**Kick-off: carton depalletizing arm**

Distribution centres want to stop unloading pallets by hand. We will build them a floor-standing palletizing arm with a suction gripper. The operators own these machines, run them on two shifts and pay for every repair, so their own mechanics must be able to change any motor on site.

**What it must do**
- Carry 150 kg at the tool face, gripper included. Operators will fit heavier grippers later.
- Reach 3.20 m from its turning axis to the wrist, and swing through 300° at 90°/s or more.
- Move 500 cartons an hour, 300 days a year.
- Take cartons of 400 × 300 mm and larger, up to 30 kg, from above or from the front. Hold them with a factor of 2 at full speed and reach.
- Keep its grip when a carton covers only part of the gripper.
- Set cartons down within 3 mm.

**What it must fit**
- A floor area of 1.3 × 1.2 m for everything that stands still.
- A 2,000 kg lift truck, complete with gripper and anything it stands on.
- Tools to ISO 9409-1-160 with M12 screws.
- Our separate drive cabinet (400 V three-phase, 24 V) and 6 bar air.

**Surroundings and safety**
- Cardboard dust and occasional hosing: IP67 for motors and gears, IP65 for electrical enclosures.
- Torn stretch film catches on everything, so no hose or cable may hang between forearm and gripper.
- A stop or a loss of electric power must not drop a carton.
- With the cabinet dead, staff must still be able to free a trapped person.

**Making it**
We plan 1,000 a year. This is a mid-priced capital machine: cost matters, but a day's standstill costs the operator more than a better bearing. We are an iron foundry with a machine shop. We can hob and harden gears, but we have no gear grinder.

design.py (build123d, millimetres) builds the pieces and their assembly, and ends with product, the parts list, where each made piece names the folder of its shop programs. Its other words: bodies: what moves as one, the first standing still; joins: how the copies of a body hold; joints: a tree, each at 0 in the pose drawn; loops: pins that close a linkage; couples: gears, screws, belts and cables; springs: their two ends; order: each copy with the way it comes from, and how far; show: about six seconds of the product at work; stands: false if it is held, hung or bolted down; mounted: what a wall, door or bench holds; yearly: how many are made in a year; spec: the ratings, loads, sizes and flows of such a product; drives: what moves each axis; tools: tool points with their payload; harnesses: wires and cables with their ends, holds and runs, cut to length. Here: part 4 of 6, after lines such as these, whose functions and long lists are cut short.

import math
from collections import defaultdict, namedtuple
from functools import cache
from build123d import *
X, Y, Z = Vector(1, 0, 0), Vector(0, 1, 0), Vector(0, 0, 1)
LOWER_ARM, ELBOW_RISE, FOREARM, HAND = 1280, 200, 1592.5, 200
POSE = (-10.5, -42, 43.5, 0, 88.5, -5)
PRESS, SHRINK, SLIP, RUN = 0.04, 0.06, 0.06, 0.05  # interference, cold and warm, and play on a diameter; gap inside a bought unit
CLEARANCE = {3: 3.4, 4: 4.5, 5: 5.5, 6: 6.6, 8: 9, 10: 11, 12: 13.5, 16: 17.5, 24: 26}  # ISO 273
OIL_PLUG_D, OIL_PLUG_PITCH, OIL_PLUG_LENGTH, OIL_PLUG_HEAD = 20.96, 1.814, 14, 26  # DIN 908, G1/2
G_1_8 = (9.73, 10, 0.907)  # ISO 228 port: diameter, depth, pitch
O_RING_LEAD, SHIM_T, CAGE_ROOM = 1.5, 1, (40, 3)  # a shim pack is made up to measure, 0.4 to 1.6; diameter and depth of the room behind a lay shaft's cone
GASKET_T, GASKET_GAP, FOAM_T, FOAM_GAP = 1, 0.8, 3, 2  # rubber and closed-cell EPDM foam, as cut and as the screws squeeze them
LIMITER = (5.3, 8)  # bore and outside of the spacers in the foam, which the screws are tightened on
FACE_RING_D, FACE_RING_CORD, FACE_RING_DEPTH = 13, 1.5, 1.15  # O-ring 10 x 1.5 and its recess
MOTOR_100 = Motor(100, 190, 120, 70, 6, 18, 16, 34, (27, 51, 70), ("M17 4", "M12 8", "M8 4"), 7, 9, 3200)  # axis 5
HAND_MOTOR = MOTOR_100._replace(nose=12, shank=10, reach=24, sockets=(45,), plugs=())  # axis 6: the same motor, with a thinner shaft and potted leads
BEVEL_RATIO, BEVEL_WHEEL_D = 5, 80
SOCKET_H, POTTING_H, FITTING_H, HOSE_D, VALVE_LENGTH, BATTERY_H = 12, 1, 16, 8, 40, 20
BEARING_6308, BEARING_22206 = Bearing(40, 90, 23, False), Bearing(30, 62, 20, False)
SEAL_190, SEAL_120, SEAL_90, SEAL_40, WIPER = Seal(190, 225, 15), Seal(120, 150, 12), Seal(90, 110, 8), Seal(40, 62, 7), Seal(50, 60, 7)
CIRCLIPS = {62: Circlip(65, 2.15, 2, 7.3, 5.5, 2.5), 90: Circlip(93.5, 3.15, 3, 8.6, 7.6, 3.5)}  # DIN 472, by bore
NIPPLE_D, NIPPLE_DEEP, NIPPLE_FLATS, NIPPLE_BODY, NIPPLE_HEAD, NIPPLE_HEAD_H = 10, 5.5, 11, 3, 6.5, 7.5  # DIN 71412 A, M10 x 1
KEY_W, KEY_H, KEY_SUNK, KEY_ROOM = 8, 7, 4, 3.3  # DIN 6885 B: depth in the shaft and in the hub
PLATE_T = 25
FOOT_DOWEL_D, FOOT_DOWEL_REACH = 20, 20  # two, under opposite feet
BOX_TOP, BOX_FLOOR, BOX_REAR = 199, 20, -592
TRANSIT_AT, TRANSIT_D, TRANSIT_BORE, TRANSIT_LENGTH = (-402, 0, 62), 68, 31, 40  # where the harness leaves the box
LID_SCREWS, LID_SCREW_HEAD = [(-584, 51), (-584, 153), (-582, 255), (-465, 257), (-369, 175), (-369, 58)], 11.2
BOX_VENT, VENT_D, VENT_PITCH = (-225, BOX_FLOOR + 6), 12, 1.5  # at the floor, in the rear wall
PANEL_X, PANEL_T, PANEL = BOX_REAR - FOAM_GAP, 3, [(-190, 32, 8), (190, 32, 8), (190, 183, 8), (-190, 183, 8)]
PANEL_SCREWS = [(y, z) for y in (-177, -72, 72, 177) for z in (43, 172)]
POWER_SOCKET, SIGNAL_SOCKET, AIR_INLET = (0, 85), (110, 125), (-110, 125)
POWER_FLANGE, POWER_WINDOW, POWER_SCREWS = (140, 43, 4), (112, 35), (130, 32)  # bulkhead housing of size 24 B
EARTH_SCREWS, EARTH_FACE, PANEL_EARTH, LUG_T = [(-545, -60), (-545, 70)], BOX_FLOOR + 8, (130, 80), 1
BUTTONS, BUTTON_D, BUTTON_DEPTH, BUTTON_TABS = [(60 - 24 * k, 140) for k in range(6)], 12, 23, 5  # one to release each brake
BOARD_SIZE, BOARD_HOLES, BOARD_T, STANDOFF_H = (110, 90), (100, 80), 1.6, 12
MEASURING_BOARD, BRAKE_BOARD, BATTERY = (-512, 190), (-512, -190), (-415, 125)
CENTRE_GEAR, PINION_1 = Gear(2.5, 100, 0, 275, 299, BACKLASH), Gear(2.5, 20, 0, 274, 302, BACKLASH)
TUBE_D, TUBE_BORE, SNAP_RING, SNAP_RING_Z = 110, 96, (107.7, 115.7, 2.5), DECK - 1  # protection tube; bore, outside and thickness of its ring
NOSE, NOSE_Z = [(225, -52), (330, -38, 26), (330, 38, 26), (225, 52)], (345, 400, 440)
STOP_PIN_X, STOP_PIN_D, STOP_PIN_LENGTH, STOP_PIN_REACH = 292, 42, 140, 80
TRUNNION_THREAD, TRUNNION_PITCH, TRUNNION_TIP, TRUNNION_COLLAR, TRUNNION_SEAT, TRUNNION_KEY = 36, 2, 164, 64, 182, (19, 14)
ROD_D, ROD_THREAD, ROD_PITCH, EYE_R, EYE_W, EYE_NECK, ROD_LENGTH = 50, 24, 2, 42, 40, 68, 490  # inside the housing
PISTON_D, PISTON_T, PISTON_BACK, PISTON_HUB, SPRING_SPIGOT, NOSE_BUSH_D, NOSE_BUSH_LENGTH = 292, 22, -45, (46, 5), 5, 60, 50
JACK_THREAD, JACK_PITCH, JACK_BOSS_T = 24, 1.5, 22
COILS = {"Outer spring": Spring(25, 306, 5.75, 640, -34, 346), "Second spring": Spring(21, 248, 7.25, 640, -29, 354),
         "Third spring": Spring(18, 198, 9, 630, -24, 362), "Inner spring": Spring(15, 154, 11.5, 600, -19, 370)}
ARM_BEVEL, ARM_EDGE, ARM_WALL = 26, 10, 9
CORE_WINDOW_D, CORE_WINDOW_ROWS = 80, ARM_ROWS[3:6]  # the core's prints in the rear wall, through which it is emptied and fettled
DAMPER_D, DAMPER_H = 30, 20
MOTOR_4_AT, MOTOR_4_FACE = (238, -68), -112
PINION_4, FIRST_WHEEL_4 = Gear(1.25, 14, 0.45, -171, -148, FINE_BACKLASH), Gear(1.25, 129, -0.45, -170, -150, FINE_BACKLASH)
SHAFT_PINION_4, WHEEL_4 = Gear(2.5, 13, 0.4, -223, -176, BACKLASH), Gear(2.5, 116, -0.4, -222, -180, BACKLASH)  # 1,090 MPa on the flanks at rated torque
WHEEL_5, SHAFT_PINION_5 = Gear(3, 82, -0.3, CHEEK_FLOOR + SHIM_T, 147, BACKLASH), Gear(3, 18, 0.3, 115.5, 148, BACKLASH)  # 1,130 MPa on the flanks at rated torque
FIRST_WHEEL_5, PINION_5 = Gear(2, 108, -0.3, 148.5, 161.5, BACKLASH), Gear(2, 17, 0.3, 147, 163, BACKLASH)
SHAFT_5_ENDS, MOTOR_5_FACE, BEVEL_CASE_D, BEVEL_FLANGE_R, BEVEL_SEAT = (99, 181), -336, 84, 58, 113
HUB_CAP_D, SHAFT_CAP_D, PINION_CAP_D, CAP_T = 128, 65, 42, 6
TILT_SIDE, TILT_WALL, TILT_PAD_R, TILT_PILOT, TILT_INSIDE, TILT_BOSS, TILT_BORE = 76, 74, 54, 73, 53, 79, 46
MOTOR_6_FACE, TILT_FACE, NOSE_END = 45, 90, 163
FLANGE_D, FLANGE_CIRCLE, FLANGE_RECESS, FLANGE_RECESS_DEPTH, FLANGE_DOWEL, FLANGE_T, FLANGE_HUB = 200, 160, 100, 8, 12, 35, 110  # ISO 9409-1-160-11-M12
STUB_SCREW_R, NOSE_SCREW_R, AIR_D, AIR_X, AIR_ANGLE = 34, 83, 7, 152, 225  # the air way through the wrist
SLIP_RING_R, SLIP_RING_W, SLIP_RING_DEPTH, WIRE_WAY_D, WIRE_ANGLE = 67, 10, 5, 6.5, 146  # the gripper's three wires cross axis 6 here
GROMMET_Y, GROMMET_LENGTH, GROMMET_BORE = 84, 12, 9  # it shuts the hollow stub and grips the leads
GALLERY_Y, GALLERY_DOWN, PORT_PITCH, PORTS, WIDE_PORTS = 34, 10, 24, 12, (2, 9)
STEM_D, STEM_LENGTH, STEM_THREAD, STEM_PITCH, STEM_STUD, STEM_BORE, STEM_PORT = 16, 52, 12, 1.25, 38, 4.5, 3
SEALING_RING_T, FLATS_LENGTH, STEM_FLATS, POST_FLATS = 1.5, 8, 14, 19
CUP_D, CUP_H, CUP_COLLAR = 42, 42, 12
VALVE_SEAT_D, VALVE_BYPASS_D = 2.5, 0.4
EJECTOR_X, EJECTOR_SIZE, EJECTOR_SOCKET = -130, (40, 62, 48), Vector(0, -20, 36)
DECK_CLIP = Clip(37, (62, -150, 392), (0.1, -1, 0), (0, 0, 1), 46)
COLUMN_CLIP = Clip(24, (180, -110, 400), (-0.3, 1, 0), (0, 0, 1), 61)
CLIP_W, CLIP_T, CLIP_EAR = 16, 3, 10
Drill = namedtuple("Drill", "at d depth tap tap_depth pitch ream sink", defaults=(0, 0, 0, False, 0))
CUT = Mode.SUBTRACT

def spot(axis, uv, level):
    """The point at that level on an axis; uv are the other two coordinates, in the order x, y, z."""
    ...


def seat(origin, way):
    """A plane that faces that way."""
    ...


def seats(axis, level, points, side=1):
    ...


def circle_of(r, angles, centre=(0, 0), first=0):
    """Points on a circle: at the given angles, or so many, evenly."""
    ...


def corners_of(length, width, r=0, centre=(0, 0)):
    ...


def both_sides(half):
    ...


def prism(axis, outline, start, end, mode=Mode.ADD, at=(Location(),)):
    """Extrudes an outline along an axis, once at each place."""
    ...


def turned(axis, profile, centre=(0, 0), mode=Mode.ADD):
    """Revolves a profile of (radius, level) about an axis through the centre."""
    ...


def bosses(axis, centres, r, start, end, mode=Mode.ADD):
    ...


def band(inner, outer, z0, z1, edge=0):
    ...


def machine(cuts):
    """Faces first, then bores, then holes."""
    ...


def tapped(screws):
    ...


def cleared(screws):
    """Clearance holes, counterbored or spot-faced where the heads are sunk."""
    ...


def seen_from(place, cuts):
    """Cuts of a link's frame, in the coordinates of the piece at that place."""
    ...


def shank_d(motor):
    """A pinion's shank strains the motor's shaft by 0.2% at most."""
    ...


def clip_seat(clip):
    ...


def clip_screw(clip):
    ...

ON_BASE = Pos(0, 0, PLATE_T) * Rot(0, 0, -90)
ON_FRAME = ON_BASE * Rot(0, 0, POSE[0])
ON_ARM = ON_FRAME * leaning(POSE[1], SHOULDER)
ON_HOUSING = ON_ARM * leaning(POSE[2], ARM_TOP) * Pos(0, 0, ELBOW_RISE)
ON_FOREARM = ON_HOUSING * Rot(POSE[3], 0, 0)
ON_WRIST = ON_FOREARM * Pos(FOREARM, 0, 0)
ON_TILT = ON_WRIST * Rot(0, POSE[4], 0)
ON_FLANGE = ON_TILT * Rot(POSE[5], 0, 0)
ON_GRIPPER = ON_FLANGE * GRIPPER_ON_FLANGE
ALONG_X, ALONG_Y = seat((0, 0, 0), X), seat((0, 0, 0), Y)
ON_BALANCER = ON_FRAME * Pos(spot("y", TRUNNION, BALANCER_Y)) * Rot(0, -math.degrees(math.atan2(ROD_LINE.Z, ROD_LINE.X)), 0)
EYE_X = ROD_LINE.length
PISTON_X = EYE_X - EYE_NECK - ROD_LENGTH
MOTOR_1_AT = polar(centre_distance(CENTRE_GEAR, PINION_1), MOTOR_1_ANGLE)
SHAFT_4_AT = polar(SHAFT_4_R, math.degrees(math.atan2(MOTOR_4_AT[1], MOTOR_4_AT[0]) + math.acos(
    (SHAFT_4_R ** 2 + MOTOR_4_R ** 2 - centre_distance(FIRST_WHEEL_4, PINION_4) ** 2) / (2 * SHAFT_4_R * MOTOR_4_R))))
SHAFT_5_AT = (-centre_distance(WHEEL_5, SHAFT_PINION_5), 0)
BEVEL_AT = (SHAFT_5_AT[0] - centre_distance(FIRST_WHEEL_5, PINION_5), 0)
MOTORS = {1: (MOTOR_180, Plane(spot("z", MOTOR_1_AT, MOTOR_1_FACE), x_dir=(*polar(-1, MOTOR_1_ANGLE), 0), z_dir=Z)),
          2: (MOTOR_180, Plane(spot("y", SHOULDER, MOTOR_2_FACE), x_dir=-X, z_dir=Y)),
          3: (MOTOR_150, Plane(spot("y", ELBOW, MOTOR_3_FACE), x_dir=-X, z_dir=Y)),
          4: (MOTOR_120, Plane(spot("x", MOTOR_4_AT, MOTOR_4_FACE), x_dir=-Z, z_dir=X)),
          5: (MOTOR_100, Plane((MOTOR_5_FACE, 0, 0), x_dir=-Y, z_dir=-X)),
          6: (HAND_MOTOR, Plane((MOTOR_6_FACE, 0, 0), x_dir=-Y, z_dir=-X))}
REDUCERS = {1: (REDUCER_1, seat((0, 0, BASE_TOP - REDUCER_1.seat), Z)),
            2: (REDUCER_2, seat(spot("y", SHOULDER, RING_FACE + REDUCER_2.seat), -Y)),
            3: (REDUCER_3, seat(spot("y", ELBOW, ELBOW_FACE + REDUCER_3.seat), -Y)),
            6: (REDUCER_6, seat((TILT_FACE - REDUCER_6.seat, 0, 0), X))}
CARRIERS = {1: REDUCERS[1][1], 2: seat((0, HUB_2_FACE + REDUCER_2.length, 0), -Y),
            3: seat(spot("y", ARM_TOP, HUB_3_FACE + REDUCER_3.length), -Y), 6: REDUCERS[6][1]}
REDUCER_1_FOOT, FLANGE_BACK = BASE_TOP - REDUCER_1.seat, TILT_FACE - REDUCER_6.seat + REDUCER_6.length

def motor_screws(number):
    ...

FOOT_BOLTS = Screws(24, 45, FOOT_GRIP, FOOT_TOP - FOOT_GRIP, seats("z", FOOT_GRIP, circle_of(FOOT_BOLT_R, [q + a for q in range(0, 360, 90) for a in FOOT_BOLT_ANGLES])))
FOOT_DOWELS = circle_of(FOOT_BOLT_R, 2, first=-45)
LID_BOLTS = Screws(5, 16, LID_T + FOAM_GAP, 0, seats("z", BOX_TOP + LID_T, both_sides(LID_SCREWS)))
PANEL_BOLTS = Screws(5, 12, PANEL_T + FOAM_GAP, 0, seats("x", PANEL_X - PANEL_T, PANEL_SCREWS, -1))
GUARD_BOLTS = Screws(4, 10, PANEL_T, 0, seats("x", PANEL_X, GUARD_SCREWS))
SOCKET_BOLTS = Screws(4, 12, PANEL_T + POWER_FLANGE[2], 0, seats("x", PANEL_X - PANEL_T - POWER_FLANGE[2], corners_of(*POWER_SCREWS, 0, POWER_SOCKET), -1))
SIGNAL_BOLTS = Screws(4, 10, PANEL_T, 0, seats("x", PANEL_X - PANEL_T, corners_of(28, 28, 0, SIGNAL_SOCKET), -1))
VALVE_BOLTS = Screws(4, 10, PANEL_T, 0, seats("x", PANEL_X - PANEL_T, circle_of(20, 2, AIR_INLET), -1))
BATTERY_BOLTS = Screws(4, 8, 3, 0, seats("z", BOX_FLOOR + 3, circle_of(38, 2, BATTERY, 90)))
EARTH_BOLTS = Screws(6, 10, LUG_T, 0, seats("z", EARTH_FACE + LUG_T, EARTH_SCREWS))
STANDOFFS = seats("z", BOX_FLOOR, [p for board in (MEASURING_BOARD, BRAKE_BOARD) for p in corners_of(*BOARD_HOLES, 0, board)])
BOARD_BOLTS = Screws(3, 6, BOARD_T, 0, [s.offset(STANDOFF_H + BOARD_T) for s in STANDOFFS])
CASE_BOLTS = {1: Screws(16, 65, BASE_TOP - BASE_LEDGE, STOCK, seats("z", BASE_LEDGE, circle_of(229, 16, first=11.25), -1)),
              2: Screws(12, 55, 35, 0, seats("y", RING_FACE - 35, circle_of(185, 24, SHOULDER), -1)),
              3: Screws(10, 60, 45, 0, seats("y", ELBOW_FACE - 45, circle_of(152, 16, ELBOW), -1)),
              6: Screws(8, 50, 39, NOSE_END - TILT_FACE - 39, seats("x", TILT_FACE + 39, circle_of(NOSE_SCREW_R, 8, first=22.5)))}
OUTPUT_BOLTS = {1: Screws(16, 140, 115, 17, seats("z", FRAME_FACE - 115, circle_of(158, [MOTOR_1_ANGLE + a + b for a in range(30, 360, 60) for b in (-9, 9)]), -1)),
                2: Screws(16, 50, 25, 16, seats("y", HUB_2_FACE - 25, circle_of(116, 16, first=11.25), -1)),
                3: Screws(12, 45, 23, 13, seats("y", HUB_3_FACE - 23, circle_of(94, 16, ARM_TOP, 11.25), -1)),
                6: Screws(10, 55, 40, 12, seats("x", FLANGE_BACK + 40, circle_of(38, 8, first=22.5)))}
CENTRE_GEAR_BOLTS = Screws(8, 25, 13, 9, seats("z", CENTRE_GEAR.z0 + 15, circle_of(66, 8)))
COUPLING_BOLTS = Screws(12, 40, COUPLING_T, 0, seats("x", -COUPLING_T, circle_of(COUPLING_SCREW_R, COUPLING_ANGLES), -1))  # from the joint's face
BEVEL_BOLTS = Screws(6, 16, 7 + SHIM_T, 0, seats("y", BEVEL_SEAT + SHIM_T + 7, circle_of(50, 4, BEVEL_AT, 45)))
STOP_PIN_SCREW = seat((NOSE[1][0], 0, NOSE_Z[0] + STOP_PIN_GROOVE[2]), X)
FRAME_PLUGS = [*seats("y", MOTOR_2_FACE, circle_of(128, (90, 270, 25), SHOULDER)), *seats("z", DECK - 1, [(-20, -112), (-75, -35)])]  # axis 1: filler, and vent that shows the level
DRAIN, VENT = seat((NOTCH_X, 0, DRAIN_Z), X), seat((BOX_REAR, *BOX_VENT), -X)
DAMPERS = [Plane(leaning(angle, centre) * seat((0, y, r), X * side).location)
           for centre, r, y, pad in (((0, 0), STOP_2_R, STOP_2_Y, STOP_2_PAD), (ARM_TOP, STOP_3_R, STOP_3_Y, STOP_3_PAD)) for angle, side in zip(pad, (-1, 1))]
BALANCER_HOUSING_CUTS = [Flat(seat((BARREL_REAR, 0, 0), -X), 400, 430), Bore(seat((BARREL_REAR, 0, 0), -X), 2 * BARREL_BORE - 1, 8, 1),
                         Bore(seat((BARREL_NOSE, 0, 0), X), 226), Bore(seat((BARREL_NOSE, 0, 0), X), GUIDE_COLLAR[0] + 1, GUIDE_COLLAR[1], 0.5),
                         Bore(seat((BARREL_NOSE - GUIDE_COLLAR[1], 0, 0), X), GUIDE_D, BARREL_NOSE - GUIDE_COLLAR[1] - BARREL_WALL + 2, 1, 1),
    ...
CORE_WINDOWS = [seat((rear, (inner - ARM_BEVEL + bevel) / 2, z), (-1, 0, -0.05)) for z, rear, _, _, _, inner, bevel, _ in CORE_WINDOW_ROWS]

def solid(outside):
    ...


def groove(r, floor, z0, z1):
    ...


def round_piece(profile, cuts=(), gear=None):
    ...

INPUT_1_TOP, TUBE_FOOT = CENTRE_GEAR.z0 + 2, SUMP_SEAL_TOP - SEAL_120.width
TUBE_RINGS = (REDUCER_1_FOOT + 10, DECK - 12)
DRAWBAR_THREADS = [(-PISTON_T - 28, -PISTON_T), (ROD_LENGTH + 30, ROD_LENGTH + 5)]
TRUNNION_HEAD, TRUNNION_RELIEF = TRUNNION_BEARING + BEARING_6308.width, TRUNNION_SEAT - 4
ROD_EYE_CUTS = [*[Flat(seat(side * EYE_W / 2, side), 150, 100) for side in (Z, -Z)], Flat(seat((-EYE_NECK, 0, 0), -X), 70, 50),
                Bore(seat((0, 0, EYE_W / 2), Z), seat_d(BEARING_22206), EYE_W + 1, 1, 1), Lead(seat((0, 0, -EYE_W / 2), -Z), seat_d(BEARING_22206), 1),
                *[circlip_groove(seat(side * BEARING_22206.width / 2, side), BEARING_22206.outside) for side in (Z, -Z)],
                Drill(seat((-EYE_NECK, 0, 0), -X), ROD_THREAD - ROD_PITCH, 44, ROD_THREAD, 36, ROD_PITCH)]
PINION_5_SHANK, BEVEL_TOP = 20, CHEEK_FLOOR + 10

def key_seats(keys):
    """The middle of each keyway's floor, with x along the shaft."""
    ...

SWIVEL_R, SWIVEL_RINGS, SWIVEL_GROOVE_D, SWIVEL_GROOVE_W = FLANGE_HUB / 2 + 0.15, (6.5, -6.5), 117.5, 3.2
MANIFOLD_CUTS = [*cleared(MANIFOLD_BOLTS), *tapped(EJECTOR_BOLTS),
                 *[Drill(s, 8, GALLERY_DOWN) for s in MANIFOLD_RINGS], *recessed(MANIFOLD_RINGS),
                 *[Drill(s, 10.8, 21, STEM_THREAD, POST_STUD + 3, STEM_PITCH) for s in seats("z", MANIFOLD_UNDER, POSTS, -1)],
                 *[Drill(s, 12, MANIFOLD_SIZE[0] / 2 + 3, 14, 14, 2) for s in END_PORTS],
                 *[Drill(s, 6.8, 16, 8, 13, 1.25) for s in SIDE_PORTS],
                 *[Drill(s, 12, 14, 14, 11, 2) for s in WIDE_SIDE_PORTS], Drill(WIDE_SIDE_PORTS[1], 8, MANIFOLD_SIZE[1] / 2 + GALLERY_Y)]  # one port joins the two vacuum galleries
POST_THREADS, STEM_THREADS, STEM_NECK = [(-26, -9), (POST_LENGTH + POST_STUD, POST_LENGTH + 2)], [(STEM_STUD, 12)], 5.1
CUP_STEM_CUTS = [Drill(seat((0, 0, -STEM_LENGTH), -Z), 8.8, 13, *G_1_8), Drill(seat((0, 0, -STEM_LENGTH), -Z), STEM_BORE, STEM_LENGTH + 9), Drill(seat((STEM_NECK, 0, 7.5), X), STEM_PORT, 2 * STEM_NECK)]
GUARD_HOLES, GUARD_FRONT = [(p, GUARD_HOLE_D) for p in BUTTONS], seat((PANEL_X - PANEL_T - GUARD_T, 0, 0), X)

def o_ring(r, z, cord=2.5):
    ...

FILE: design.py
def reducer_part(number, part):
    """A cycloidal reducer: pin-ring case, output carrier, input, two angular-contact main bearings and a lip seal."""
    # Discs and cranks are one solid with the carrier
    (unit, place), (motor, motor_place) = REDUCERS[number], MOTORS[number]
    pilot, carrier, shaft, length = unit.pilot / 2, unit.carrier / 2, unit.shaft / 2, unit.length
    race, back, front = round(0.14 * length), round(0.12 * length), length - round(0.12 * length) - 10
    end, hollow = min(max(unit.top, length - 8), length - 2) if number != 6 else length - 2, number == 1
    if part == "bearing":
        return round_piece(band(carrier - race + RUN, carrier + 1, RUN, race - RUN, -0.5))
    if part == "bearing places":
        return [place.offset(back), place.offset(front - race)]
    if part == "seal":
        return round_piece([(carrier + 6, end - 7), (carrier + 6, end), (carrier + 1, end), (carrier - 0.8, end - 4), (carrier + 1, end - 7)])
    if part == "o-ring":
        return o_ring(pilot - 1, unit.seat - 8)
    if part == "input" and hollow:
        top = INPUT_1_TOP - REDUCER_1_FOOT
        return round_piece([(shaft + 6, 22 + RUN), (shaft + 6, 40 - RUN), (shaft, 40 - RUN), (shaft, top, -0.5), (56, top), (56, 22 + RUN)], seen_from(place, tapped(CENTRE_GEAR_BOLTS)))
    if part == "input":
        nose, shank = place.to_local_coords(motor_place.origin).Z + motor.nose, shank_d(motor) / 2
        return round_piece(solid([(shank, nose - motor.reach + 2, -0.8), (shank, nose), (shaft, nose), (shaft, front, -1)]))
    with BuildPart() as piece:
        if part == "case":
            turned("z", [(pilot, 0, -1), *groove(pilot, pilot - 2, unit.seat - 9.7, unit.seat - 6.3), (pilot, unit.seat), (unit.flange / 2, unit.seat, -1), (unit.flange / 2, unit.top, -1),
                         *([] if hollow else [(unit.neck / 2, unit.top), (unit.neck / 2, end, -1)]), (carrier + 6, end), (carrier + 6, end - 7), (carrier + 1, end - 7),
                         *groove(carrier + 1, carrier - race + 1, front - race, back + race), (carrier + 1, 0)])
            screws = CASE_BOLTS[number]
            machine(seen_from(place, tapped(screws) if hollow else cleared(screws._replace(sunk=0))))
            if number == 6:
                bosses("z", circle_of(NOSE_SCREW_R, (AIR_ANGLE, WIRE_ANGLE)), CLEARANCE[8] / 2, 0, length, CUT)
        else:
            bore = [*groove(shaft + RUN, shaft + 6 + RUN, 40, 22)[:3], (TUBE_D / 2, 22), (TUBE_D / 2, 0, -1)] if hollow else [(0, front + 2), (shaft + 0.5, front + 2), (shaft + 0.5, 0, -1)]
            middle = [(shaft + RUN, length)] if hollow else [(20, length, -0.5), (20, length - 5), (0, length - 5)]
            turned("z", [(carrier, 0, -1), *groove(carrier, carrier - race, back, front), (carrier, length, -1), *middle, *bore])
            machine(seen_from(CARRIERS[number], (cleared if hollow else tapped)(OUTPUT_BOLTS[number])))
    return piece.part


def bevel_part(part):
    """The bevel stage of axis 5: a cartridge with its wheel, and the matched pinion."""
    # Teeth are drawn as pitch cones
    r, flange, nose, shank = BEVEL_WHEEL_D / 2, BEVEL_SEAT + SHIM_T, MOTOR_5_FACE + MOTOR_100.nose, shank_d(MOTOR_100) / 2
    if part == "pinion":  # its shank runs plain from the teeth to the floor of the motor's bore: 36 MPa of bending at rated torque, 90 at peak
        return round_piece(solid([(shank, nose - MOTOR_100.reach, -0.8), (shank, BEVEL_AT[0] - r), ((r - 14) / BEVEL_RATIO, BEVEL_AT[0] - r + 14)]))
    if part == "wheel":
        return round_piece([(r - 14, (r - 14) / BEVEL_RATIO + 0.1), (r, r / BEVEL_RATIO + 0.1), (r, 22), (17, 22), *groove(17, 30, 34 + RUN, 104 - RUN), (17, BEVEL_TOP),
                            (PINION_5_SHANK / 2, BEVEL_TOP, -0.5), (PINION_5_SHANK / 2, BEVEL_TOP - 42), (0, BEVEL_TOP - 42), (0, 12), (r - 16, 12)])
    return round_piece([(37, 25, -1), (37, flange - 14), (BEVEL_CASE_D / 2, flange - 14, -1), (BEVEL_CASE_D / 2, flange), (BEVEL_FLANGE_R, flange), (BEVEL_FLANGE_R, flange + 7, -1), (17 + RUN, flange + 7), *groove(17 + RUN, 30 + RUN, 104, 34), (17 + RUN, 25)],
                       seen_from(seat(spot("y", BEVEL_AT, 0), Y), cleared(BEVEL_BOLTS)))


def bearing_ring(bearing, outer):
    """One ring; the rolling elements go with the inner one. A tapered bearing has its outer ring's back on z = 0."""
    r, wall, width, gap = bearing.bore / 2, (bearing.outside - bearing.bore) / 2, bearing.width, RUN * outer
    if bearing.tapered:
        z0, z1 = 0, 0.8 * width if outer else width
        race = [(r + wall * (0.55 + 0.3 * z / width) + gap, z) for z in (z0, z1)]
    else:
        z0, z1 = 0, width
        race = [(r + wall * out + gap, width * up) for out, up in ((0.5, 0), (0.5, 0.2), (0.75, 0.4), (0.75, 0.6), (0.5, 0.8), (0.5, 1))]
    return round_piece([*race, (r + wall * outer, z1, -0.5), (r + wall * outer, z0, -0.5)])


def lip_seal(seal):
    r, wall = seal.bore / 2, (seal.outside - seal.bore) / 2
    return round_piece([(r + wall * out, seal.width * up) for out, up in ((1, 0), (1, 0.9), (0.93, 1), (0.74, 1), (0.72, 0.28), (0.35, 0.28), (0.4, 0.95), (0.25, 0.95), (0, 0.72), (0.22, 0.28), (0.22, 0))])


def cap_screw(d, length):
    """ISO 4762."""
    head, key = {3: (5.5, 2.5), 4: (7, 3), 5: (8.5, 4), 6: (10, 5), 8: (13, 6), 10: (16, 8), 12: (18, 10), 16: (24, 14), 24: (36, 19)}[d]
    with BuildPart() as screw:
        turned("z", solid([(d / 2, -length, -0.4), (d / 2, 0), (head / 2, 0), (head / 2, d, -d / 12)]))
        prism("z", circle_of(key / math.sqrt(3), 6), 0.45 * d, d, CUT)
    return screw.part


def make_lid_screw():
    """ISO 10642."""
    r = LID_BOLTS.size / 2
    with BuildPart() as screw:
        turned("z", solid([(r, -LID_BOLTS.length, -0.5), (r, r - LID_SCREW_HEAD / 2), (LID_SCREW_HEAD / 2, 0)]))
        prism("z", circle_of(3 / math.sqrt(3), 6), -2.2, 0, CUT)
    return screw.part


def set_screw(d, length):
    """ISO 4026."""
    with BuildPart() as screw:
        turned("z", band(0, d / 2, -length, 0, -0.5))
        prism("z", circle_of(0.29 * d, 6), -0.4 * d, 0, CUT)
    return screw.part


def dowel(d, length):
    """ISO 2338."""
    return round_piece(band(0, d / 2, 0, length, -0.5))


def parallel_key(length):
    """DIN 6885 B."""
    with BuildPart() as key:
        prism("z", corners_of(length, KEY_W), 0, KEY_H)
        chamfer(key.edges(), 0.3)
    return key.part


def hexagon(flats, height, bore, stud=None):
    """A nut or, with a stud (d, length), a standoff or fitting."""
    with BuildPart() as piece:
        prism("z", circle_of(flats / math.sqrt(3), 6), 0, height)
        if stud:
            bosses("z", [(0, 0)], stud[0] / 2, -stud[1], 0)
        bosses("z", [(0, 0)], bore / 2, 3 if stud else 0, height, CUT)
    return piece.part


def make_post_nut():
    """DIN 1587, M12: it shuts the post's bore."""
    with BuildPart() as nut:
        prism("z", circle_of(18 / math.sqrt(3), 6), 0, 9.6)
        turned("z", solid([(8.55, 0), (8.55, 24, 8)]))
        bosses("z", [(0, 0)], STEM_THREAD / 2, 0, 14.4, CUT)
    return nut.part


def make_push_in_fitting():
    with BuildPart() as fitting:
        add(hexagon(13, FITTING_H, HOSE_D, (G_1_8[0], 6)))
        bosses("z", [(0, 0)], 3, -6, 3, CUT)
    return fitting.part


def make_oil_plug():
    with BuildPart() as plug:
        turned("z", solid([(OIL_PLUG_D / 2, -OIL_PLUG_LENGTH, -1), (OIL_PLUG_D / 2, 0), (OIL_PLUG_HEAD / 2, 0), (OIL_PLUG_HEAD / 2, 4, -0.5)]))
        prism("z", circle_of(5.8, 6), -4, 4, CUT)
    return plug.part


def sealing_cap(d, thickness):
    # A steel cup in a rubber jacket 1 thick, which the bore squeezes by 0.15; drawn as one solid
    return round_piece([(d / 2 + 0.15, 0, -0.5), (d / 2 + 0.15, thickness, -1), (0, thickness), (0, thickness - 3), (d / 2 - 4, thickness - 3), (d / 2 - 4, 0)])


def make_snap_ring():
    bore, outside, thickness = SNAP_RING
    with BuildPart() as ring:
        turned("z", band(bore / 2, outside / 2, 0, thickness))
        prism("z", corners_of(outside, 3, 0, (outside / 2, 0)), 0, thickness, CUT)
    return ring.part


def circlip(bore):
    """DIN 472, as it sits in its groove."""
    size, gap = CIRCLIPS[bore], bore / 8
    lugs = both_sides([((size.groove - size.lug) / 2 - 1, gap / 2 + size.hole)])
    with BuildPart() as ring:
        bosses("z", [(0, 0)], size.groove / 2, 0, size.thickness)
        bosses("z", [(0.2 * size.width, 0)], size.groove / 2 - 0.8 * size.width, 0, size.thickness, CUT)
        bosses("z", lugs, size.lug / 2, 0, size.thickness)
        prism("z", corners_of(bore, gap, 0, (bore / 2, 0)), 0, size.thickness, CUT)
        bosses("z", lugs, size.hole / 2, 0, size.thickness, CUT)
    return ring.part


def shim(bore, outside):
    return round_piece(band(bore / 2 + 0.1, outside / 2 - 0.1, 0, SHIM_T))


def make_swivel_seal():
    r, half = FLANGE_HUB / 2, SWIVEL_GROOVE_W / 2 - 0.1
    return round_piece([(r - 0.1, -half, -0.4), (r + 1.6, -half), (SWIVEL_GROOVE_D / 2 + 0.4, -0.6), (SWIVEL_GROOVE_D / 2 + 0.4, 0.6), (r + 1.6, half), (r - 0.1, half, -0.4)])


def slip_ring_half():
    """Brush ring and track ring have one outline; z = 0 lies on the floor of the seat."""
    return round_piece(band(SLIP_RING_R - SLIP_RING_W / 2 + RUN, SLIP_RING_R + SLIP_RING_W / 2 - RUN, 0, SLIP_RING_DEPTH + (HAND - FLANGE_T - NOSE_END - RUN) / 2, -0.3))


def make_grease_nipple():
    head = [(3, 0), (2.45, 1.4), (2.45, 2.8), (NIPPLE_HEAD / 2, 3.8), (NIPPLE_HEAD / 2, 4.9), (1.6, NIPPLE_HEAD_H), (1, NIPPLE_HEAD_H), (1, NIPPLE_HEAD_H - 1)]
    with BuildPart() as nipple:
        turned("z", solid([(NIPPLE_D / 2, -NIPPLE_DEEP, -0.6), (NIPPLE_D / 2, 0)]))
        prism("z", circle_of(NIPPLE_FLATS / math.sqrt(3), 6, first=30), 0, NIPPLE_BODY)
        turned("z", solid([(r, NIPPLE_BODY + z) for r, z in head]))
        with Locations((0, 0, NIPPLE_BODY + NIPPLE_HEAD_H - 0.9)):
            Sphere(0.9)  # the ball that closes it
        bosses("z", [(0, 0)], 1.25, -NIPPLE_DEEP, NIPPLE_BODY, CUT)
    return nipple.part


def make_breather():
    with BuildPart() as breather:
        prism("z", circle_of(30 / math.sqrt(3), 6), 0, 6)
        bosses("z", [(0, 0)], JACK_THREAD / 2, -12, 0)
        bosses("z", [(0, 0)], 4, -12, 6, CUT)
    return breather.part


def make_box_vent():
    # Drawn without its membrane and drain channels
    with BuildPart() as vent:
        prism("z", circle_of(17 / math.sqrt(3), 6), 0, 4)
        turned("z", solid([(VENT_D / 2, -10, -0.8), (VENT_D / 2, 0), (8, 0), (8, 8, 2)]))
        bosses("z", [(0, 0)], 4, -10, 4, CUT)
    return vent.part

def make_earth_screw():
    with BuildPart() as screw:
        add(cap_screw(EARTH_BOLTS.size, EARTH_BOLTS.length + 2).moved(Pos(0, 0, 2)))
        bosses("z", [(0, 0)], 6, 0, 2)
    return screw.part


def make_core_plug():
    r = CORE_WINDOW_D / 2
    return round_piece([(r + 0.8, -ARM_WALL, -1.5), (r + 0.8, 0.5), (r + 4, 0.5), (r + 4, 2.5, -1), (0, 2.5), (0, -0.5), (r - 4, -0.5), (r - 4, -ARM_WALL)])


def make_cable_transit():
    # Drawn swelled, without the screws that do it, and with its twenty bores as one of the same section
    return round_piece(band(TRANSIT_BORE / 2, TRANSIT_D / 2 + 2.5, 0, TRANSIT_LENGTH, -3))


def make_stub_grommet():
    return round_piece(band(GROMMET_BORE / 2, TILT_BORE / 2 + 1, 0, GROMMET_LENGTH, -2))


def button_part(part):
    if part == "cap":
        return round_piece(band(0, 4.5, -1, 1.8, -0.25))
    if part == "nut":
        with BuildPart() as nut:
            prism("z", circle_of(14 / math.sqrt(3), 6), -5, -2)
            bosses("z", [(0, 0)], BUTTON_D / 2 + 0.04, -5, -2, CUT)
        return nut.part
    with BuildPart() as body:
        turned("z", [(0, -18), (5, -18), (5, -12), (BUTTON_D / 2, -12), (BUTTON_D / 2, 0), (7, 0), (7, 1.5, -0.8), (4.6, 1.5), (4.6, -2.6), (0, -2.6)])
        for tab in circle_of(BUTTON_TABS / 2, 2):
            prism("z", corners_of(0.5, 2.2, 0, tab), -BUTTON_DEPTH, -18)
    return body.part


def make_damper():
    return round_piece(solid([(4, -12, -0.5), (4, 0), (DAMPER_D / 2, 0), (DAMPER_D / 2, DAMPER_H, 3)]))


def p_clip(d):
    middle = d / 2 + CLIP_T
    with BuildPart() as clip:
        bosses("y", [(0, middle)], middle - 0.1, -CLIP_W / 2, CLIP_W / 2)
        prism("z", [(-3, -CLIP_W / 2), (d / 2 + CLIP_EAR + 8, -CLIP_W / 2, 6), (d / 2 + CLIP_EAR + 8, CLIP_W / 2, 6), (-3, CLIP_W / 2)], 0, CLIP_T)
        bosses("y", [(0, middle)], d / 2, -CLIP_W, CLIP_W, CUT)
        bosses("z", [(d / 2 + CLIP_EAR, 0)], 3.2, 0, CLIP_T, CUT)
    return clip.part


def make_suction_cup():
    folds = [(CUP_D / 2 - 3 * (k % 2), CUP_H * (k / 6 - 1)) for k in range(7)]
    return round_piece([*folds, (5, 0), (5, -3), (CUP_D / 2 - 3, -3), *[(r - 1.8, z) for r, z in folds[-2::-1]]])


def make_cup_fitting():
    # Drawn with the valve's seat, without its ball and spring
    return round_piece([(7, -5), (7, -3), (5, -3), (5, 0), (15, 0, -1), (15, CUP_COLLAR, -2), (G_1_8[0] / 2, CUP_COLLAR), (G_1_8[0] / 2, CUP_COLLAR + 7), (2.5, CUP_COLLAR + 7),
                        *groove(2.5, VALVE_SEAT_D / 2, 2, 0), (2.5, -5)])


def make_ejector():
    length, width, height = EJECTOR_SIZE
    with BuildPart() as ejector:
        prism("z", corners_of(length, width, 3, (0, GALLERY_Y / 2)), 0, height)
        bosses("z", circle_of(13, 2, (0, GALLERY_Y / 2)), CLEARANCE[4] / 2, 0, height, CUT)
        bosses("y", [(EJECTOR_SOCKET.X, EJECTOR_SOCKET.Z)], 4, EJECTOR_SOCKET.Y, 0)
        bosses("z", [(0, 0), (0, GALLERY_Y)], 4, 0, 26, CUT)  # air in, vacuum
        turned("y", solid([(3, 0), (3, 20), (1.25, 28), (1.25, 31), (2.5, 38), (5, (GALLERY_Y + width) / 2)]), (0, 22), CUT)  # nozzle and exhaust
    return ejector.part


PANEL_INSIDE = seat((PANEL_X, 0, 0), X)


def make_power_socket():
    """A 24 B housing with its locking lever; z = 0 lies on the panel. Its frame holds six modules of four pins, and a leading earth contact at each end."""
    (length, width, thick), height = POWER_FLANGE, 29
    with BuildPart() as socket:
        prism("z", corners_of(length, width, 4), 0, thick)
        prism("z", corners_of(120, width, 4), 0, height)
        prism("z", corners_of(POWER_WINDOW[0] - 1, POWER_WINDOW[1] - 1, 2), -PANEL_T - 14, 0)
        prism("z", corners_of(*POWER_WINDOW, 2), 12, height, CUT)
        for module in range(6):
            bosses("z", [(14.6 * (module - 2.5), 8 * (pin - 1.5)) for pin in range(4)], 2 if module < 3 else 1.25, 12, 24)
        bosses("z", circle_of(50, 2), 2, 12, 27)
        for side in (1, -1):
            prism("x", [(-4, 14, 3), (40, 20), (40, 28), (-4, 22, 3)], side * 60, side * 61.2)
        prism("x", corners_of(6, 8, 2, (38, 24)), -61, 61)
        bosses("z", corners_of(*POWER_SCREWS), CLEARANCE[SOCKET_BOLTS.size] / 2, 0, thick, CUT)
    return socket.part


def make_signal_socket():
    with BuildPart() as socket:
        prism("z", corners_of(38, 38, 4, SIGNAL_SOCKET), 0, 14)
        turned("z", [(11.5, -22, -0.5), (11.5, 0), (0, 0), (0, -8), (9.5, -8), (9.5, -22)], SIGNAL_SOCKET)
        machine(seen_from(PANEL_INSIDE, tapped(SIGNAL_BOLTS)))
    return socket.part


def make_air_valve():
    with BuildPart() as valve:
        prism("z", corners_of(52, 30, 3, AIR_INLET), 0, VALVE_LENGTH)
        bosses("z", [AIR_INLET], 10, -16, 0)
        bosses("z", [AIR_INLET], HOSE_D / 2, -16, VALVE_LENGTH, CUT)
        machine(seen_from(PANEL_INSIDE, tapped(VALVE_BOLTS)))
    return valve.part


def make_battery():
    with BuildPart() as battery:
        prism("z", corners_of(20, 88, 4), 0, 3)
        prism("z", corners_of(32, 58, 3), 0, BATTERY_H)
        bosses("z", circle_of(38, 2, first=90), CLEARANCE[4] / 2, 0, 3, CUT)
    return battery.part


# ======== Parts list

WHITE, IRON, LIGHT_CASTING, GEAR_STEEL, ALUMINIUM = "#d6d6d3 paint", "ductile iron", "aluminium A356", "case-hardening steel 16MnCr5", "aluminium 6061-T6"
PIECES, PLACES, BODIES, JOINS = {}, defaultdict(list), defaultdict(list), []

for material, finish, names in (
        (IRON, WHITE, "Base, Frame, Cradle, Cradle arm, Balancer housing, Balancer cover, Lower arm, Arm housing, Forearm tube, Arm extender, Wrist fork, Tilt housing, Rod eye"),
        (IRON, "cast iron", "Piston"),
        (LIGHT_CASTING, WHITE, "Gear case cover, Wrist gear cover, Wrist cable cover"),
        (ALUMINIUM, WHITE, "Nose ring"),
        (GEAR_STEEL, "ground steel", "Centre gear, Axis 1 pinion, Axis 4 pinion, Axis 4 shaft, Axis 4 first wheel, Axis 4 wheel, Axis 5 pinion, Axis 5 shaft, Axis 5 first wheel, Axis 5 wheel"),
        ("alloy steel 42CrMo4", "steel", "Trunnion pin, Eye pin, Hollow stub"),
        ("alloy steel 42CrMo4", "chrome", "Drawbar"),
        ("steel C45", "blackened steel", "Protection tube"),
        ("alloy steel 42CrMo4", "blackened steel", "Tool flange"),
        ("alloy steel 42CrMo4", WHITE, "Stop pin"),
        ("free-cutting steel 11SMnPb30", "nickel", "Eye spacer, Post, Cup stem"),
        ("spring steel", "blackened steel", ", ".join(COILS)),
        ("mild steel S235", "#4a4a4a paint", "Floor plate"),
        ("mild steel S235", WHITE, "Cable bracket"),
        ("aluminium 5052-H32", WHITE, "Box lid, Socket panel"),
        (ALUMINIUM, "aluminium", "Air gland, Gripper adapter, Manifold, Cup plate, Channel lid"),
        ("foam", "#bdbdba rubber", "Lid gasket, Panel gasket"),
        ("rubber NBR", "#bdbdba rubber", "Wrist cable gasket"),
        ("FR4", "green", "Measuring board, Brake board"),
        ("steel C45", "blackened steel", "Guide tube"),
        ("aluminium 5052-H32", WHITE, "Button guard"),
        ("stainless steel 304", "stainless steel", "Motor shim, Bevel shim")):
    PIECES.update({name: {"folder": name.lower().replace(" ", "_"), "material": material, "finish": finish} for name in names.split(", ")})


def buy(name, what, material, finish, grams, threads=(), **more):
    PIECES[name] = {"bought": what, "material": material, "finish": finish, "grams": round(grams, 1), **({"threads": list(threads)} if threads else {}), **more}
    return name


def thread(male, d, pitch, z0, z1):
    return {"male": male, "d": d, "pitch": pitch, "from": [0, 0, z0], "to": [0, 0, z1]}


def threads_of(cuts):
    return [{"male": False, "d": c.tap, "pitch": c.pitch, "from": list(c.at.origin), "to": list(c.at.offset(-c.tap_depth).origin)} for c in cuts if isinstance(c, Drill) and c.tap]


PIECES["Drawbar"]["threads"] = [thread(True, ROD_THREAD, ROD_PITCH, *span) for span in DRAWBAR_THREADS]
PIECES["Post"]["threads"] = [thread(True, STEM_THREAD, STEM_PITCH, *span) for span in POST_THREADS]
PIECES["Cup stem"]["threads"] = [*[thread(True, STEM_THREAD, STEM_PITCH, *span) for span in STEM_THREADS], *threads_of(CUP_STEM_CUTS)]
PIECES["Trunnion pin"]["threads"] = [thread(True, TRUNNION_THREAD, TRUNNION_PITCH, TRUNNION_TIP, TRUNNION_RELIEF)]
PIECES["Balancer housing"]["threads"] = threads_of(BALANCER_HOUSING_CUTS)
PIECES["Rod eye"]["threads"], PIECES["Manifold"]["threads"] = threads_of(ROD_EYE_CUTS), threads_of(MANIFOLD_CUTS)
PIECES.update({"Stem nut": {"bought": "ISO4032 M12x1.25"}, "Post nut": {"bought": "DIN1587 M12x1.25"}, "Drawbar nut": {"bought": "ISO4032 M24x2"},
               "Lid screw": {"bought": f"ISO10642 M{LID_BOLTS.size}x{LID_BOLTS.length}", "finish": "zinc steel"}, "Socket nut": {"bought": "ISO4032 M4"}, "Earth nut": {"bought": "ISO4032 M6"},
               "Stop pin screw": {"bought": "ISO4026 M8x16"}, "Air plug": {"bought": "ISO4026 M6x6"}, "Port plug": {"bought": "ISO4026 M8x8", "finish": "blackened steel"}})
buy("Gallery plug", "socket plug M14 x 10, with sealant", "steel", "blackened steel", 9, [thread(True, 14, 2, 0, -10)])
buy("Oil plug", "magnetic screw plug DIN908 G1/2 with O-ring", "steel", "zinc steel", 45, [thread(True, OIL_PLUG_D, OIL_PLUG_PITCH, 0, -OIL_PLUG_LENGTH)])
buy("Drain plug", "magnetic taper plug DIN906 R1/2", "steel", "zinc steel", 20, [thread(True, OIL_PLUG_D, OIL_PLUG_PITCH, 0, -10)])
buy("Breather", "breather plug M24 x 1.5, with sintered filter", "brass", "nickel", 70, [thread(True, JACK_THREAD, JACK_PITCH, 0, -12)])
buy("Box vent", "ventilating drain plug M12 x 1.5, with membrane and O-ring, IP66", "PA6", "grey plastic", 3, [thread(True, VENT_D, VENT_PITCH, 0, -10)])
buy("Gasket spacer", f"aluminium spacer {LIMITER[0]} x {LIMITER[1]} x {FOAM_GAP}", "aluminium", "aluminium", 0.15)
buy("Grease nipple", "grease nipple M10x1, DIN 71412 A, straight", "zinc steel", "zinc steel", 6.1, [thread(True, NIPPLE_D, 1, -NIPPLE_DEEP, 0)])
buy("Earth screw", "earthing screw M6 with captive toothed washer", "steel", "zinc steel", 6, [thread(True, 6, 1, 0, -EARTH_BOLTS.length)])
buy("Core plug", f"blanking plug for a {CORE_WINDOW_D} hole, EPDM", "rubber EPDM", WHITE, 30)
buy("Rod wiper", f"rod wiper {WIPER.bore} x {WIPER.outside} x {WIPER.width}, NBR in a steel case", "rubber NBR", "black rubber", 15)
buy("Swivel seal", f"rotary seal for swivels, {FLANGE_HUB} x {SWIVEL_GROOVE_D} x {SWIVEL_GROOVE_W}, PTFE glide ring on an NBR energiser, runs dry", "rubber NBR", "black rubber", 6)
buy("Sealing ring", f"sealing ring DIN7603 A 12 x 16 x {SEALING_RING_T}", "aluminium", "aluminium", 0.3)
buy("Stub grommet", f"split cable grommet for a {TILT_BORE} hole, EPDM", "rubber EPDM", "black rubber", 22)
for part in ("brushes", "tracks"):
    buy(f"Slip ring {part}", "flat through-bore slip ring 124 x 144, 3 ways, 24 V 2 A, sealed", "PBT-GF30", "black plastic", 40)
buy("Damper", "rubber buffer 30 x 20, stud M8", "rubber", "black rubber", 30, [thread(True, 8, 1.25, 0, -12)])
buy("Standoff", "hexagon standoff M3 x 12, male and female", "brass", "nickel", 2.5, [thread(True, 3, 0.5, 0, -6), thread(False, 3, 0.5, STANDOFF_H, 3)])
buy("Pin keeper", "thick washer 8.4 x 30 x 5", "steel", "zinc steel", 26)
buy("Snap ring", f"snap ring SW {TUBE_D} for shafts", "spring steel", "blackened steel", 27, flexible=True)
buy("Cable transit", f"split multi-cable transit for a {TRANSIT_D} hole, expanding, EPDM, a slit bore for each of 19 cables and a hose, IP66", "rubber EPDM", "black rubber", 200)
for part, grams, threads in (("body", 5, [thread(True, BUTTON_D, 0.75, 0, -12)]), ("cap", 0.8, []), ("nut", 1.1, [thread(False, BUTTON_D, 0.75, -2, -5)])):
    buy(f"Button {part}", "panel push button 12 mm, momentary, flush, 2 A", "stainless steel 304", "stainless steel", grams, threads)
buy("Trunnion cap", "sealing cap 90 x 8, steel in NBR", "rubber NBR", WHITE, 70)
buy("Hub cap", f"sealing cap {HUB_CAP_D} x {CAP_T}, steel in NBR", "rubber NBR", "#d0101a paint", 150)
buy("Shaft cap", f"sealing cap {SHAFT_CAP_D} x {CAP_T}, steel in NBR", "rubber NBR", WHITE, 45)
buy("Pinion cap", f"sealing cap {PINION_CAP_D} x {CAP_T}, steel in NBR", "rubber NBR", WHITE, 20)
buy("Nose bush", f"sintered bronze bush {ROD_D} x {NOSE_BUSH_D} x {NOSE_BUSH_LENGTH}", "sintered bronze", "bronze", 300)
buy("Push in fitting", "push-in fitting G1/8, hose 8", "brass", "nickel", 14, [thread(True, G_1_8[0], G_1_8[2], 0, -6)])
buy("Ejector", "compact vacuum ejector, nozzle 2.5 mm, 6 bar, -85 kPa, 195 l/min, with filter, silencer, non-return flap, blow-off and vacuum sensor, IO-Link, 24 V 3 W", "aluminium", "aluminium", 320)
CUP_NAME = f"bellows suction cup {CUP_D} mm, 2.5 folds, polyurethane, G1/8 male with self-closing flow valve, bypass {VALVE_BYPASS_D}, 69 N at -70 kPa"
buy("Suction cup", CUP_NAME, "rubber", "#dcc61e rubber", 12)
buy("Cup fitting", CUP_NAME, "aluminium", "black", 22, [thread(True, G_1_8[0], G_1_8[2], CUP_COLLAR, CUP_COLLAR + 7)])
buy("Power socket", "heavy-duty modular panel socket, size 24 B with lever, 500 V, 12 poles of 40 A, 12 of 16 A and leading earth", "aluminium", "grey paint", 380)
buy("Signal socket", "M23 flange socket, 12 poles, 160 V 8 A", "brass", "nickel", 80, threads_of(seen_from(PANEL_INSIDE, tapped(SIGNAL_BOLTS))))
buy("Air valve", "panel air inlet with non-return valve, 10 bar, push-in 8", "aluminium", "black", 160, threads_of(seen_from(PANEL_INSIDE, tapped(VALVE_BOLTS))))
buy("Battery", "primary backup battery pack 7.2 V 2.6 Ah, with fuse and diode", "ABS", "blue plastic", 50)


# ======== Places, bodies and order of assembly

Link = namedtuple("Link", "body frame")
BASE, FRAME, ARM, HOUSED = Link("base", ON_BASE), Link("frame", ON_FRAME), Link("lower arm", ON_ARM), Link("arm housing", ON_HOUSING)
TUBE, WRIST, TILT, FLANGE = Link("forearm", ON_FOREARM), Link("forearm", ON_WRIST), Link("tilt housing", ON_TILT), Link("flange", ON_FLANGE)
GRIPPER, BALANCER, ROD = Link("flange", ON_GRIPPER), Link("balancer", ON_BALANCER), Link("drawbar", ON_BALANCER)


def point(link, at):
    return list((link.frame * Pos(Vector(at))).position)


def way(link, direction):
    return list((Vector(point(link, direction)) - link.frame.position).normalized())


def fit(name, link, *places):
    """Places copies of a piece on a link, and gives their names."""
    first = len(PLACES[name])
    PLACES[name] += [link.frame * (p.location if isinstance(p, Plane) else p) for p in places or [Location()]]
    names = [f"{name}-{k + 1}" for k in range(first, len(PLACES[name]))]
    BODIES[link.body] += names
    return names


def put(names, link=None, direction=None, travel=0, into=None):
    """A step of the order; into names what the first copy is pressed into."""
    if into:
        JOINS.append([names[0], into, "press"])
    return {"put": names, **({"from": way(link, direction), "travel": travel} if link else {})}


def unit(name, steps, link, direction, travel):
    return [{"group": name, "steps": steps}, put(["@" + name], link, direction, travel)]


def one_by_one(name, link, places, travel):
    """Copies that each come in along their own z; those that come the same way share a step."""
    steps = defaultdict(list)
    for copy, place in zip(fit(name, link, *places), places):
        steps[tuple(round(v, 6) for v in place.z_dir)].append(copy)
    return [put(copies, link, direction, travel) for direction, copies in steps.items()]


def screwed(screws, link, room=2):
    name = f"Screw M{screws.size}x{screws.length}"
    PIECES[name] = {"bought": f"ISO4762 M{screws.size}x{screws.length}"}
    if screws.size > 20:
        buy(name, "socket cap screw M24 x 45, 12.9", "steel", "blackened steel", 320, [thread(True, 24, 3, 0, -screws.length)])
    return one_by_one(name, link, screws.seats, screws.length + screws.sunk + room)[0]


def screwed_by_sets(screws, link, count, room=2):
    return [screwed(screws._replace(seats=screws.seats[k:k + count]), link, room) for k in range(0, len(screws.seats), count)]


def brought(step, link, *moves):
    """A step whose way out goes on by further straight moves."""
    return {"put": step["put"], "path": [list(Vector(step["from"]) * step["travel"]), *[list(Vector(way(link, move)) * move.length) for move in moves]]}


def coupled(link):
    """The screws of a forearm flange: those above and those below are brought to the neck from the left."""
    return [brought(step, link, Z * side * 60, Y * 500) for step, side in zip(screwed_by_sets(COUPLING_BOLTS, link, 5), (1, -1))]


def bearing(size, place, housing, seat_copy, shaft, journal):
    """Both rings of a bearing: the outer one pressed into its seat, the inner one onto its journal."""
    kind = "taper roller bearing" if size.tapered else "spherical roller bearing" if size == BEARING_22206 else "sealed (2RS), greased deep-groove ball bearing"
    sizes, grams = f"{size.bore}x{size.outside}x{size.width}", 0.0022 * (size.outside ** 2 - size.bore ** 2) * size.width
    rings = [fit(buy(f"Bearing {sizes} {ring}", f"{kind} {sizes}", "bearing steel 100Cr6", "ground steel", grams), link, place)[0]
             for ring, link in (("outer", housing), ("inner", Link(shaft, housing.frame)))]
    JOINS.extend([[rings[0], seat_copy, "press"], [rings[1], journal, "press"]])
    return rings


def sealed(size, link, place, housing, side=1):
    name = buy(f"Shaft seal {size.bore}", f"rotary shaft seal {size.bore} x {size.outside} x {size.width}, type A, nbr", "rubber", "black rubber", size.outside ** 2 / 150)
    return put(fit(name, link, place), link, place.z_dir * side, 60, housing)


def ringed(d, link, places):
    name = buy(f"O ring {d}", f"O-ring {d} x 2.5, NBR", "rubber NBR", "black rubber", 2)
    return {"put": fit(name, link, *places), "in_place": "opened"}  # stretched or folded into their grooves


def swivel_seals(link, middle):
    return {"put": fit("Swivel seal", link, *[middle.offset(z) for z in SWIVEL_RINGS]), "in_place": "opened"}


def retained(bore, link, face):
    name = buy(f"Circlip {bore}", f"circlip DIN472 {bore} x {CIRCLIPS[bore].thickness} for bores", "spring steel", "blackened steel", bore ** 2 / 250)
    return put(fit(name, link, face), link, face.z_dir, 20)


def shimmed(bore, outside, link, face, travel):
    """The pair's end play is measured over a gauge ring; the pack then takes that up, and 0.05 more for preload (0.02 on the lay shafts)."""
    name = buy(f"Shim pack {bore}", f"shim rings {bore} x {outside}, a pack in steps of 0.02", "steel", "steel", 0.006 * (outside ** 2 - bore ** 2))
    return put(fit(name, link, face), link, face.z_dir, travel)


def lay_shaft(number, link, place, keys, cones):
    """The steps that key and shrink a first wheel onto its shaft, and press bearing cones onto its ends."""
    key = buy(f"Key {KEY_W}x{KEY_H}x{keys.length}", f"square-ended parallel key DIN6885 B {KEY_W} x {KEY_H} x {keys.length}, steel C45", "steel C45", "steel", 0.44 * keys.length)
    return [put(fit(f"Axis {number} shaft", link, place)), *one_by_one(key, link, [Plane(place.location * s.location) for s in key_seats(keys)], 15),
            put(fit(f"Axis {number} first wheel", link, place), link, place.z_dir, 60, f"Axis {number} shaft-1"), *[put([cone], link, end, 30) for cone, end in cones]]


def face_rings(link, faces):
    name = buy("O ring 10", f"O-ring 10 x {FACE_RING_CORD}, NBR", "rubber NBR", "black rubber", 0.1)
    return one_by_one(name, link, [s.offset(FACE_RING_CORD / 2 - FACE_RING_DEPTH) for s in faces], 10)


def motor_steps(number, link, pinion, pinion_place):
    """The pinion is pressed in while a fixture holds the shaft; then the motor goes onto its pilot and is screwed down."""
    size, place = MOTORS[number]
    what = f"AC servo motor, frame {size.width}, 400 V, {size.torque} N m at standstill, {size.rpm} rpm, with 24 V spring brake, resolver and PTC, IP67{", potted leads" * (size == HAND_MOTOR)}"
    rotor, parts = Link(f"motor {number}", link.frame), {}
    for part, material, finish, share in (("case", "aluminium", WHITE, 0.25), ("stator", "copper", "copper", 0.36), ("rotor", "steel", "steel", 0.24),
                                          ("brake", "steel", "blackened steel", 0.135), ("resolver", "steel", "zinc steel", 0.015), ("o-ring", "rubber NBR", "black rubber", 0.0001)):
        name = buy(f"{'Hand motor' if size == HAND_MOTOR else f'Motor {size.width}'} {part.replace('-', ' ')}", what, material, finish, 1000 * size.kg * share)
        parts[part], = fit(name, rotor if part == "rotor" else link, place)
    DRIVEN_BY[number] = [parts["case"], parts["rotor"]]
    pressed = put(fit(pinion, rotor, pinion_place), link, -place.z_dir, 60, parts["rotor"])
    return [*unit(f"motor unit {number}", [put(list(parts.values())), pressed], link, place.z_dir, 250), screwed(motor_screws(number), link)]


def reducer(number, fixed, output):
    """The copies of a reducer, less its input."""
    size, place = REDUCERS[number]
    what = f"{'hollow ' * (number == 1)}cycloidal reducer {size.flange}, {size.ratio} to 1, {size.torque} N m"
    threads = {"case": threads_of(seen_from(place, tapped(CASE_BOLTS[1]))), "input": threads_of(seen_from(place, tapped(CENTRE_GEAR_BOLTS)))} if number == 1 else {
        "carrier": threads_of(seen_from(CARRIERS[number], tapped(OUTPUT_BOLTS[number])))}
    names = {part: buy(f"Reducer {number} {part}", what, material, finish, 1000 * size.kg * share, threads.get(part)) for part, material, finish, share in (
        ("case", "steel", "#a9a9a7 paint", 0.33), ("carrier", "steel", "steel", 0.58), ("input", "steel", "ground steel", 0.05 if number == 1 else 0.012), ("bearing", "bearing steel 100Cr6", "ground steel", 0.029),
        ("seal", "rubber NBR", "black rubber", 0.002), ("o ring", "rubber NBR", "black rubber", 0.0001))}
    return [*[copy for part in ("case", "seal", "o ring") for copy in fit(names[part], fixed, place)],
            *fit(names["bearing"], fixed, *reducer_part(number, "bearing places")), *fit(names["carrier"], output, CARRIERS[number])]


def meshed(place, gear, other, other_place):
    """The place of a gear, turned about its axis until its teeth lie in the gaps of the other."""
    angle = lambda a, b: math.degrees(math.atan2(*tuple(a.to_local_coords(b.origin))[1::-1]))
    return Plane(place.location * Rot(0, 0, angle(place, other_place) + (angle(other_place, place) * other.teeth + 180) / gear.teeth))


def clipped(clip, link):
    name = buy(f"Cable clip {clip.d}", f"P-clip {clip.d} mm, rubber-lined steel, M6", "steel", "black rubber", 0.7 * clip.d)
    CLIPS[clip], = fit(name, link, clip_seat(clip))
    return [put([CLIPS[clip]], link, clip.normal, 30), screwed(clip_screw(clip), link)]


DRIVEN_BY, CLIPS = {}, {}
INPUT_1, SHAFT_4, SHAFT_5, BEVEL = Link("centre gear", ON_FRAME), Link("shaft 4", ON_HOUSING), Link("shaft 5", ON_WRIST), Link("bevel wheel", ON_WRIST)
PINION_1_PLACE = meshed(seat((*MOTOR_1_AT, 0), Z), PINION_1, CENTRE_GEAR, Plane.XY)
SHAFT_4_PLACE = meshed(seat((0, *SHAFT_4_AT), X), SHAFT_PINION_4, WHEEL_4, ALONG_X)
PINION_4_PLACE = meshed(seat((0, *MOTOR_4_AT), X), PINION_4, FIRST_WHEEL_4, SHAFT_4_PLACE)
SHAFT_5_PLACE = meshed(seat(spot("y", SHAFT_5_AT, 0), Y), SHAFT_PINION_5, WHEEL_5, Plane(Rot(0, POSE[4], 0) * ALONG_Y.location))
BEVEL_PLACE = seat(spot("y", BEVEL_AT, 0), Y)
PINION_5_PLACE = meshed(BEVEL_PLACE, PINION_5, FIRST_WHEEL_5, SHAFT_5_PLACE)
BUTTON_PLACES, BUTTON_CAPS = seats("x", PANEL_X - PANEL_T, BUTTONS, -1), [Link(f"button {k}", ON_BASE) for k in MOTORS]
for part, grams in (("case", 2300), ("wheel", 1100), ("pinion", 30)):
    buy(f"Bevel {part}", f"spiral bevel gearbox cartridge {BEVEL_CASE_D}, {BEVEL_RATIO} to 1, 50 N m, 125 at peak", "steel", "ground steel", grams)

BASE_STEPS = [
    put(fit("Floor plate", BASE, Pos(0, 0, -PLATE_T))), *one_by_one("Dowel 20x40", BASE, seats("z", -FOOT_DOWEL_REACH, FOOT_DOWELS), 30),
    *unit("turntable", [
        put(reducer(1, BASE, FRAME) + fit("Reducer 1 input", INPUT_1, REDUCERS[1][1])),
        put(fit("Centre gear", INPUT_1), FRAME, Z, 20), screwed(CENTRE_GEAR_BOLTS, INPUT_1),
        put(fit("Frame", FRAME), FRAME, Z, 60), screwed(OUTPUT_BOLTS[1], FRAME),
        *unit("centre tube", [put(fit("Protection tube", FRAME)), ringed(105, FRAME, [Pos(0, 0, z) for z in TUBE_RINGS])], FRAME, -Z, 210),
        {"put": fit("Snap ring", FRAME, Pos(0, 0, SNAP_RING_Z)), "in_place": "opened"},
        put(fit("Stop pin", FRAME, Pos(STOP_PIN_X, 0, NOSE_Z[0])), FRAME, -Z, 90), *one_by_one("Stop pin screw", FRAME, [STOP_PIN_SCREW.offset(-2.5)], 25),
        *unit("base unit", [put(fit("Base", BASE)), sealed(SEAL_120, BASE, seat((0, 0, TUBE_FOOT), Z), "Base-1"), *one_by_one("Drain plug", BASE, [DRAIN], 20)], BASE, -Z, 130),
        screwed(CASE_BOLTS[1], BASE)], BASE, Z, 50),
    *screwed_by_sets(FOOT_BOLTS, BASE, 2, 60), *one_by_one("Standoff", BASE, STANDOFFS, 20),
    put(fit("Measuring board", BASE, Pos(*MEASURING_BOARD, BOX_FLOOR + STANDOFF_H)) + fit("Brake board", BASE, Pos(*BRAKE_BOARD, BOX_FLOOR + STANDOFF_H)), BASE, Z, 180),
    screwed(BOARD_BOLTS, BASE), put(fit("Battery", BASE, Pos(*BATTERY, BOX_FLOOR)), BASE, Z, 190), screwed(BATTERY_BOLTS, BASE), *one_by_one("Earth screw", BASE, EARTH_BOLTS.seats, 15),
    put(fit("Cable transit", BASE, seat(TRANSIT_AT, X)), BASE, -X, 50, "Base-1"),  # it is closed round the harness and then swelled
    *one_by_one("Box vent", BASE, [VENT], 15),
    put(fit("Panel gasket", BASE, seat((BOX_REAR - FOAM_T, 0, 0), X)), BASE, -X, 20), *one_by_one("Gasket spacer", BASE, seats("x", BOX_REAR, PANEL_SCREWS, -1), 10),

    *unit("sockets", [put(fit("Socket panel", BASE, PANEL_INSIDE.offset(-PANEL_T))),
                      put(fit("Button body", BASE, *BUTTON_PLACES) + [fit("Button cap", *cap)[0] for cap in zip(BUTTON_CAPS, BUTTON_PLACES)], BASE, -X, 30),
                      put(fit("Button nut", BASE, *[place.offset(2 - PANEL_T) for place in BUTTON_PLACES]), BASE, X, 25),
                      put(fit("Button guard", BASE, GUARD_FRONT), BASE, -X, 20), screwed(GUARD_BOLTS, BASE),
                      put(fit("Power socket", BASE, seat((PANEL_X - PANEL_T, *POWER_SOCKET), -X)), BASE, -X, 30), screwed(SOCKET_BOLTS, BASE),
                      *one_by_one("Socket nut", BASE, seats("x", PANEL_X, corners_of(*POWER_SCREWS, 0, POWER_SOCKET)), 20),
                      *one_by_one("Earth screw", BASE, seats("x", PANEL_X + LUG_T, [PANEL_EARTH]), 15), *one_by_one("Earth nut", BASE, seats("x", PANEL_X - PANEL_T, [PANEL_EARTH], -1), 15),
                      *[step for name, screws in (("Signal socket", SIGNAL_BOLTS), ("Air valve", VALVE_BOLTS))
                        for step in (put(fit(name, BASE, PANEL_INSIDE), BASE, X, 30), screwed(screws, BASE))]], BASE, -X, 60),
    screwed(PANEL_BOLTS, BASE),
    *one_by_one("Oil plug", FRAME, FRAME_PLUGS, 30), *motor_steps(1, FRAME, "Axis 1 pinion", PINION_1_PLACE), *clipped(DECK_CLIP, FRAME), *clipped(COLUMN_CLIP, FRAME)]

SHOULDER_STEPS = [
    put(reducer(2, FRAME, ARM), FRAME, -Y, 80), screwed(CASE_BOLTS[2], FRAME),
    *unit("lower arm unit", [put(fit("Lower arm", ARM)), *one_by_one("Damper", ARM, DAMPERS, 14),
                             *[put(fit("Core plug", ARM, s), ARM, s.z_dir, 15, "Lower arm-1") for s in CORE_WINDOWS]], ARM, -Y, 80), screwed(OUTPUT_BOLTS[2], ARM),
    *motor_steps(2, FRAME, "Reducer 2 input", REDUCERS[2][1])]

PISTON, EYE = seat((PISTON_X, 0, 0), X), seat((EYE_X, 0, 0), -Y)
EYE_SIDES = [EYE, seat(EYE.origin, Y)]
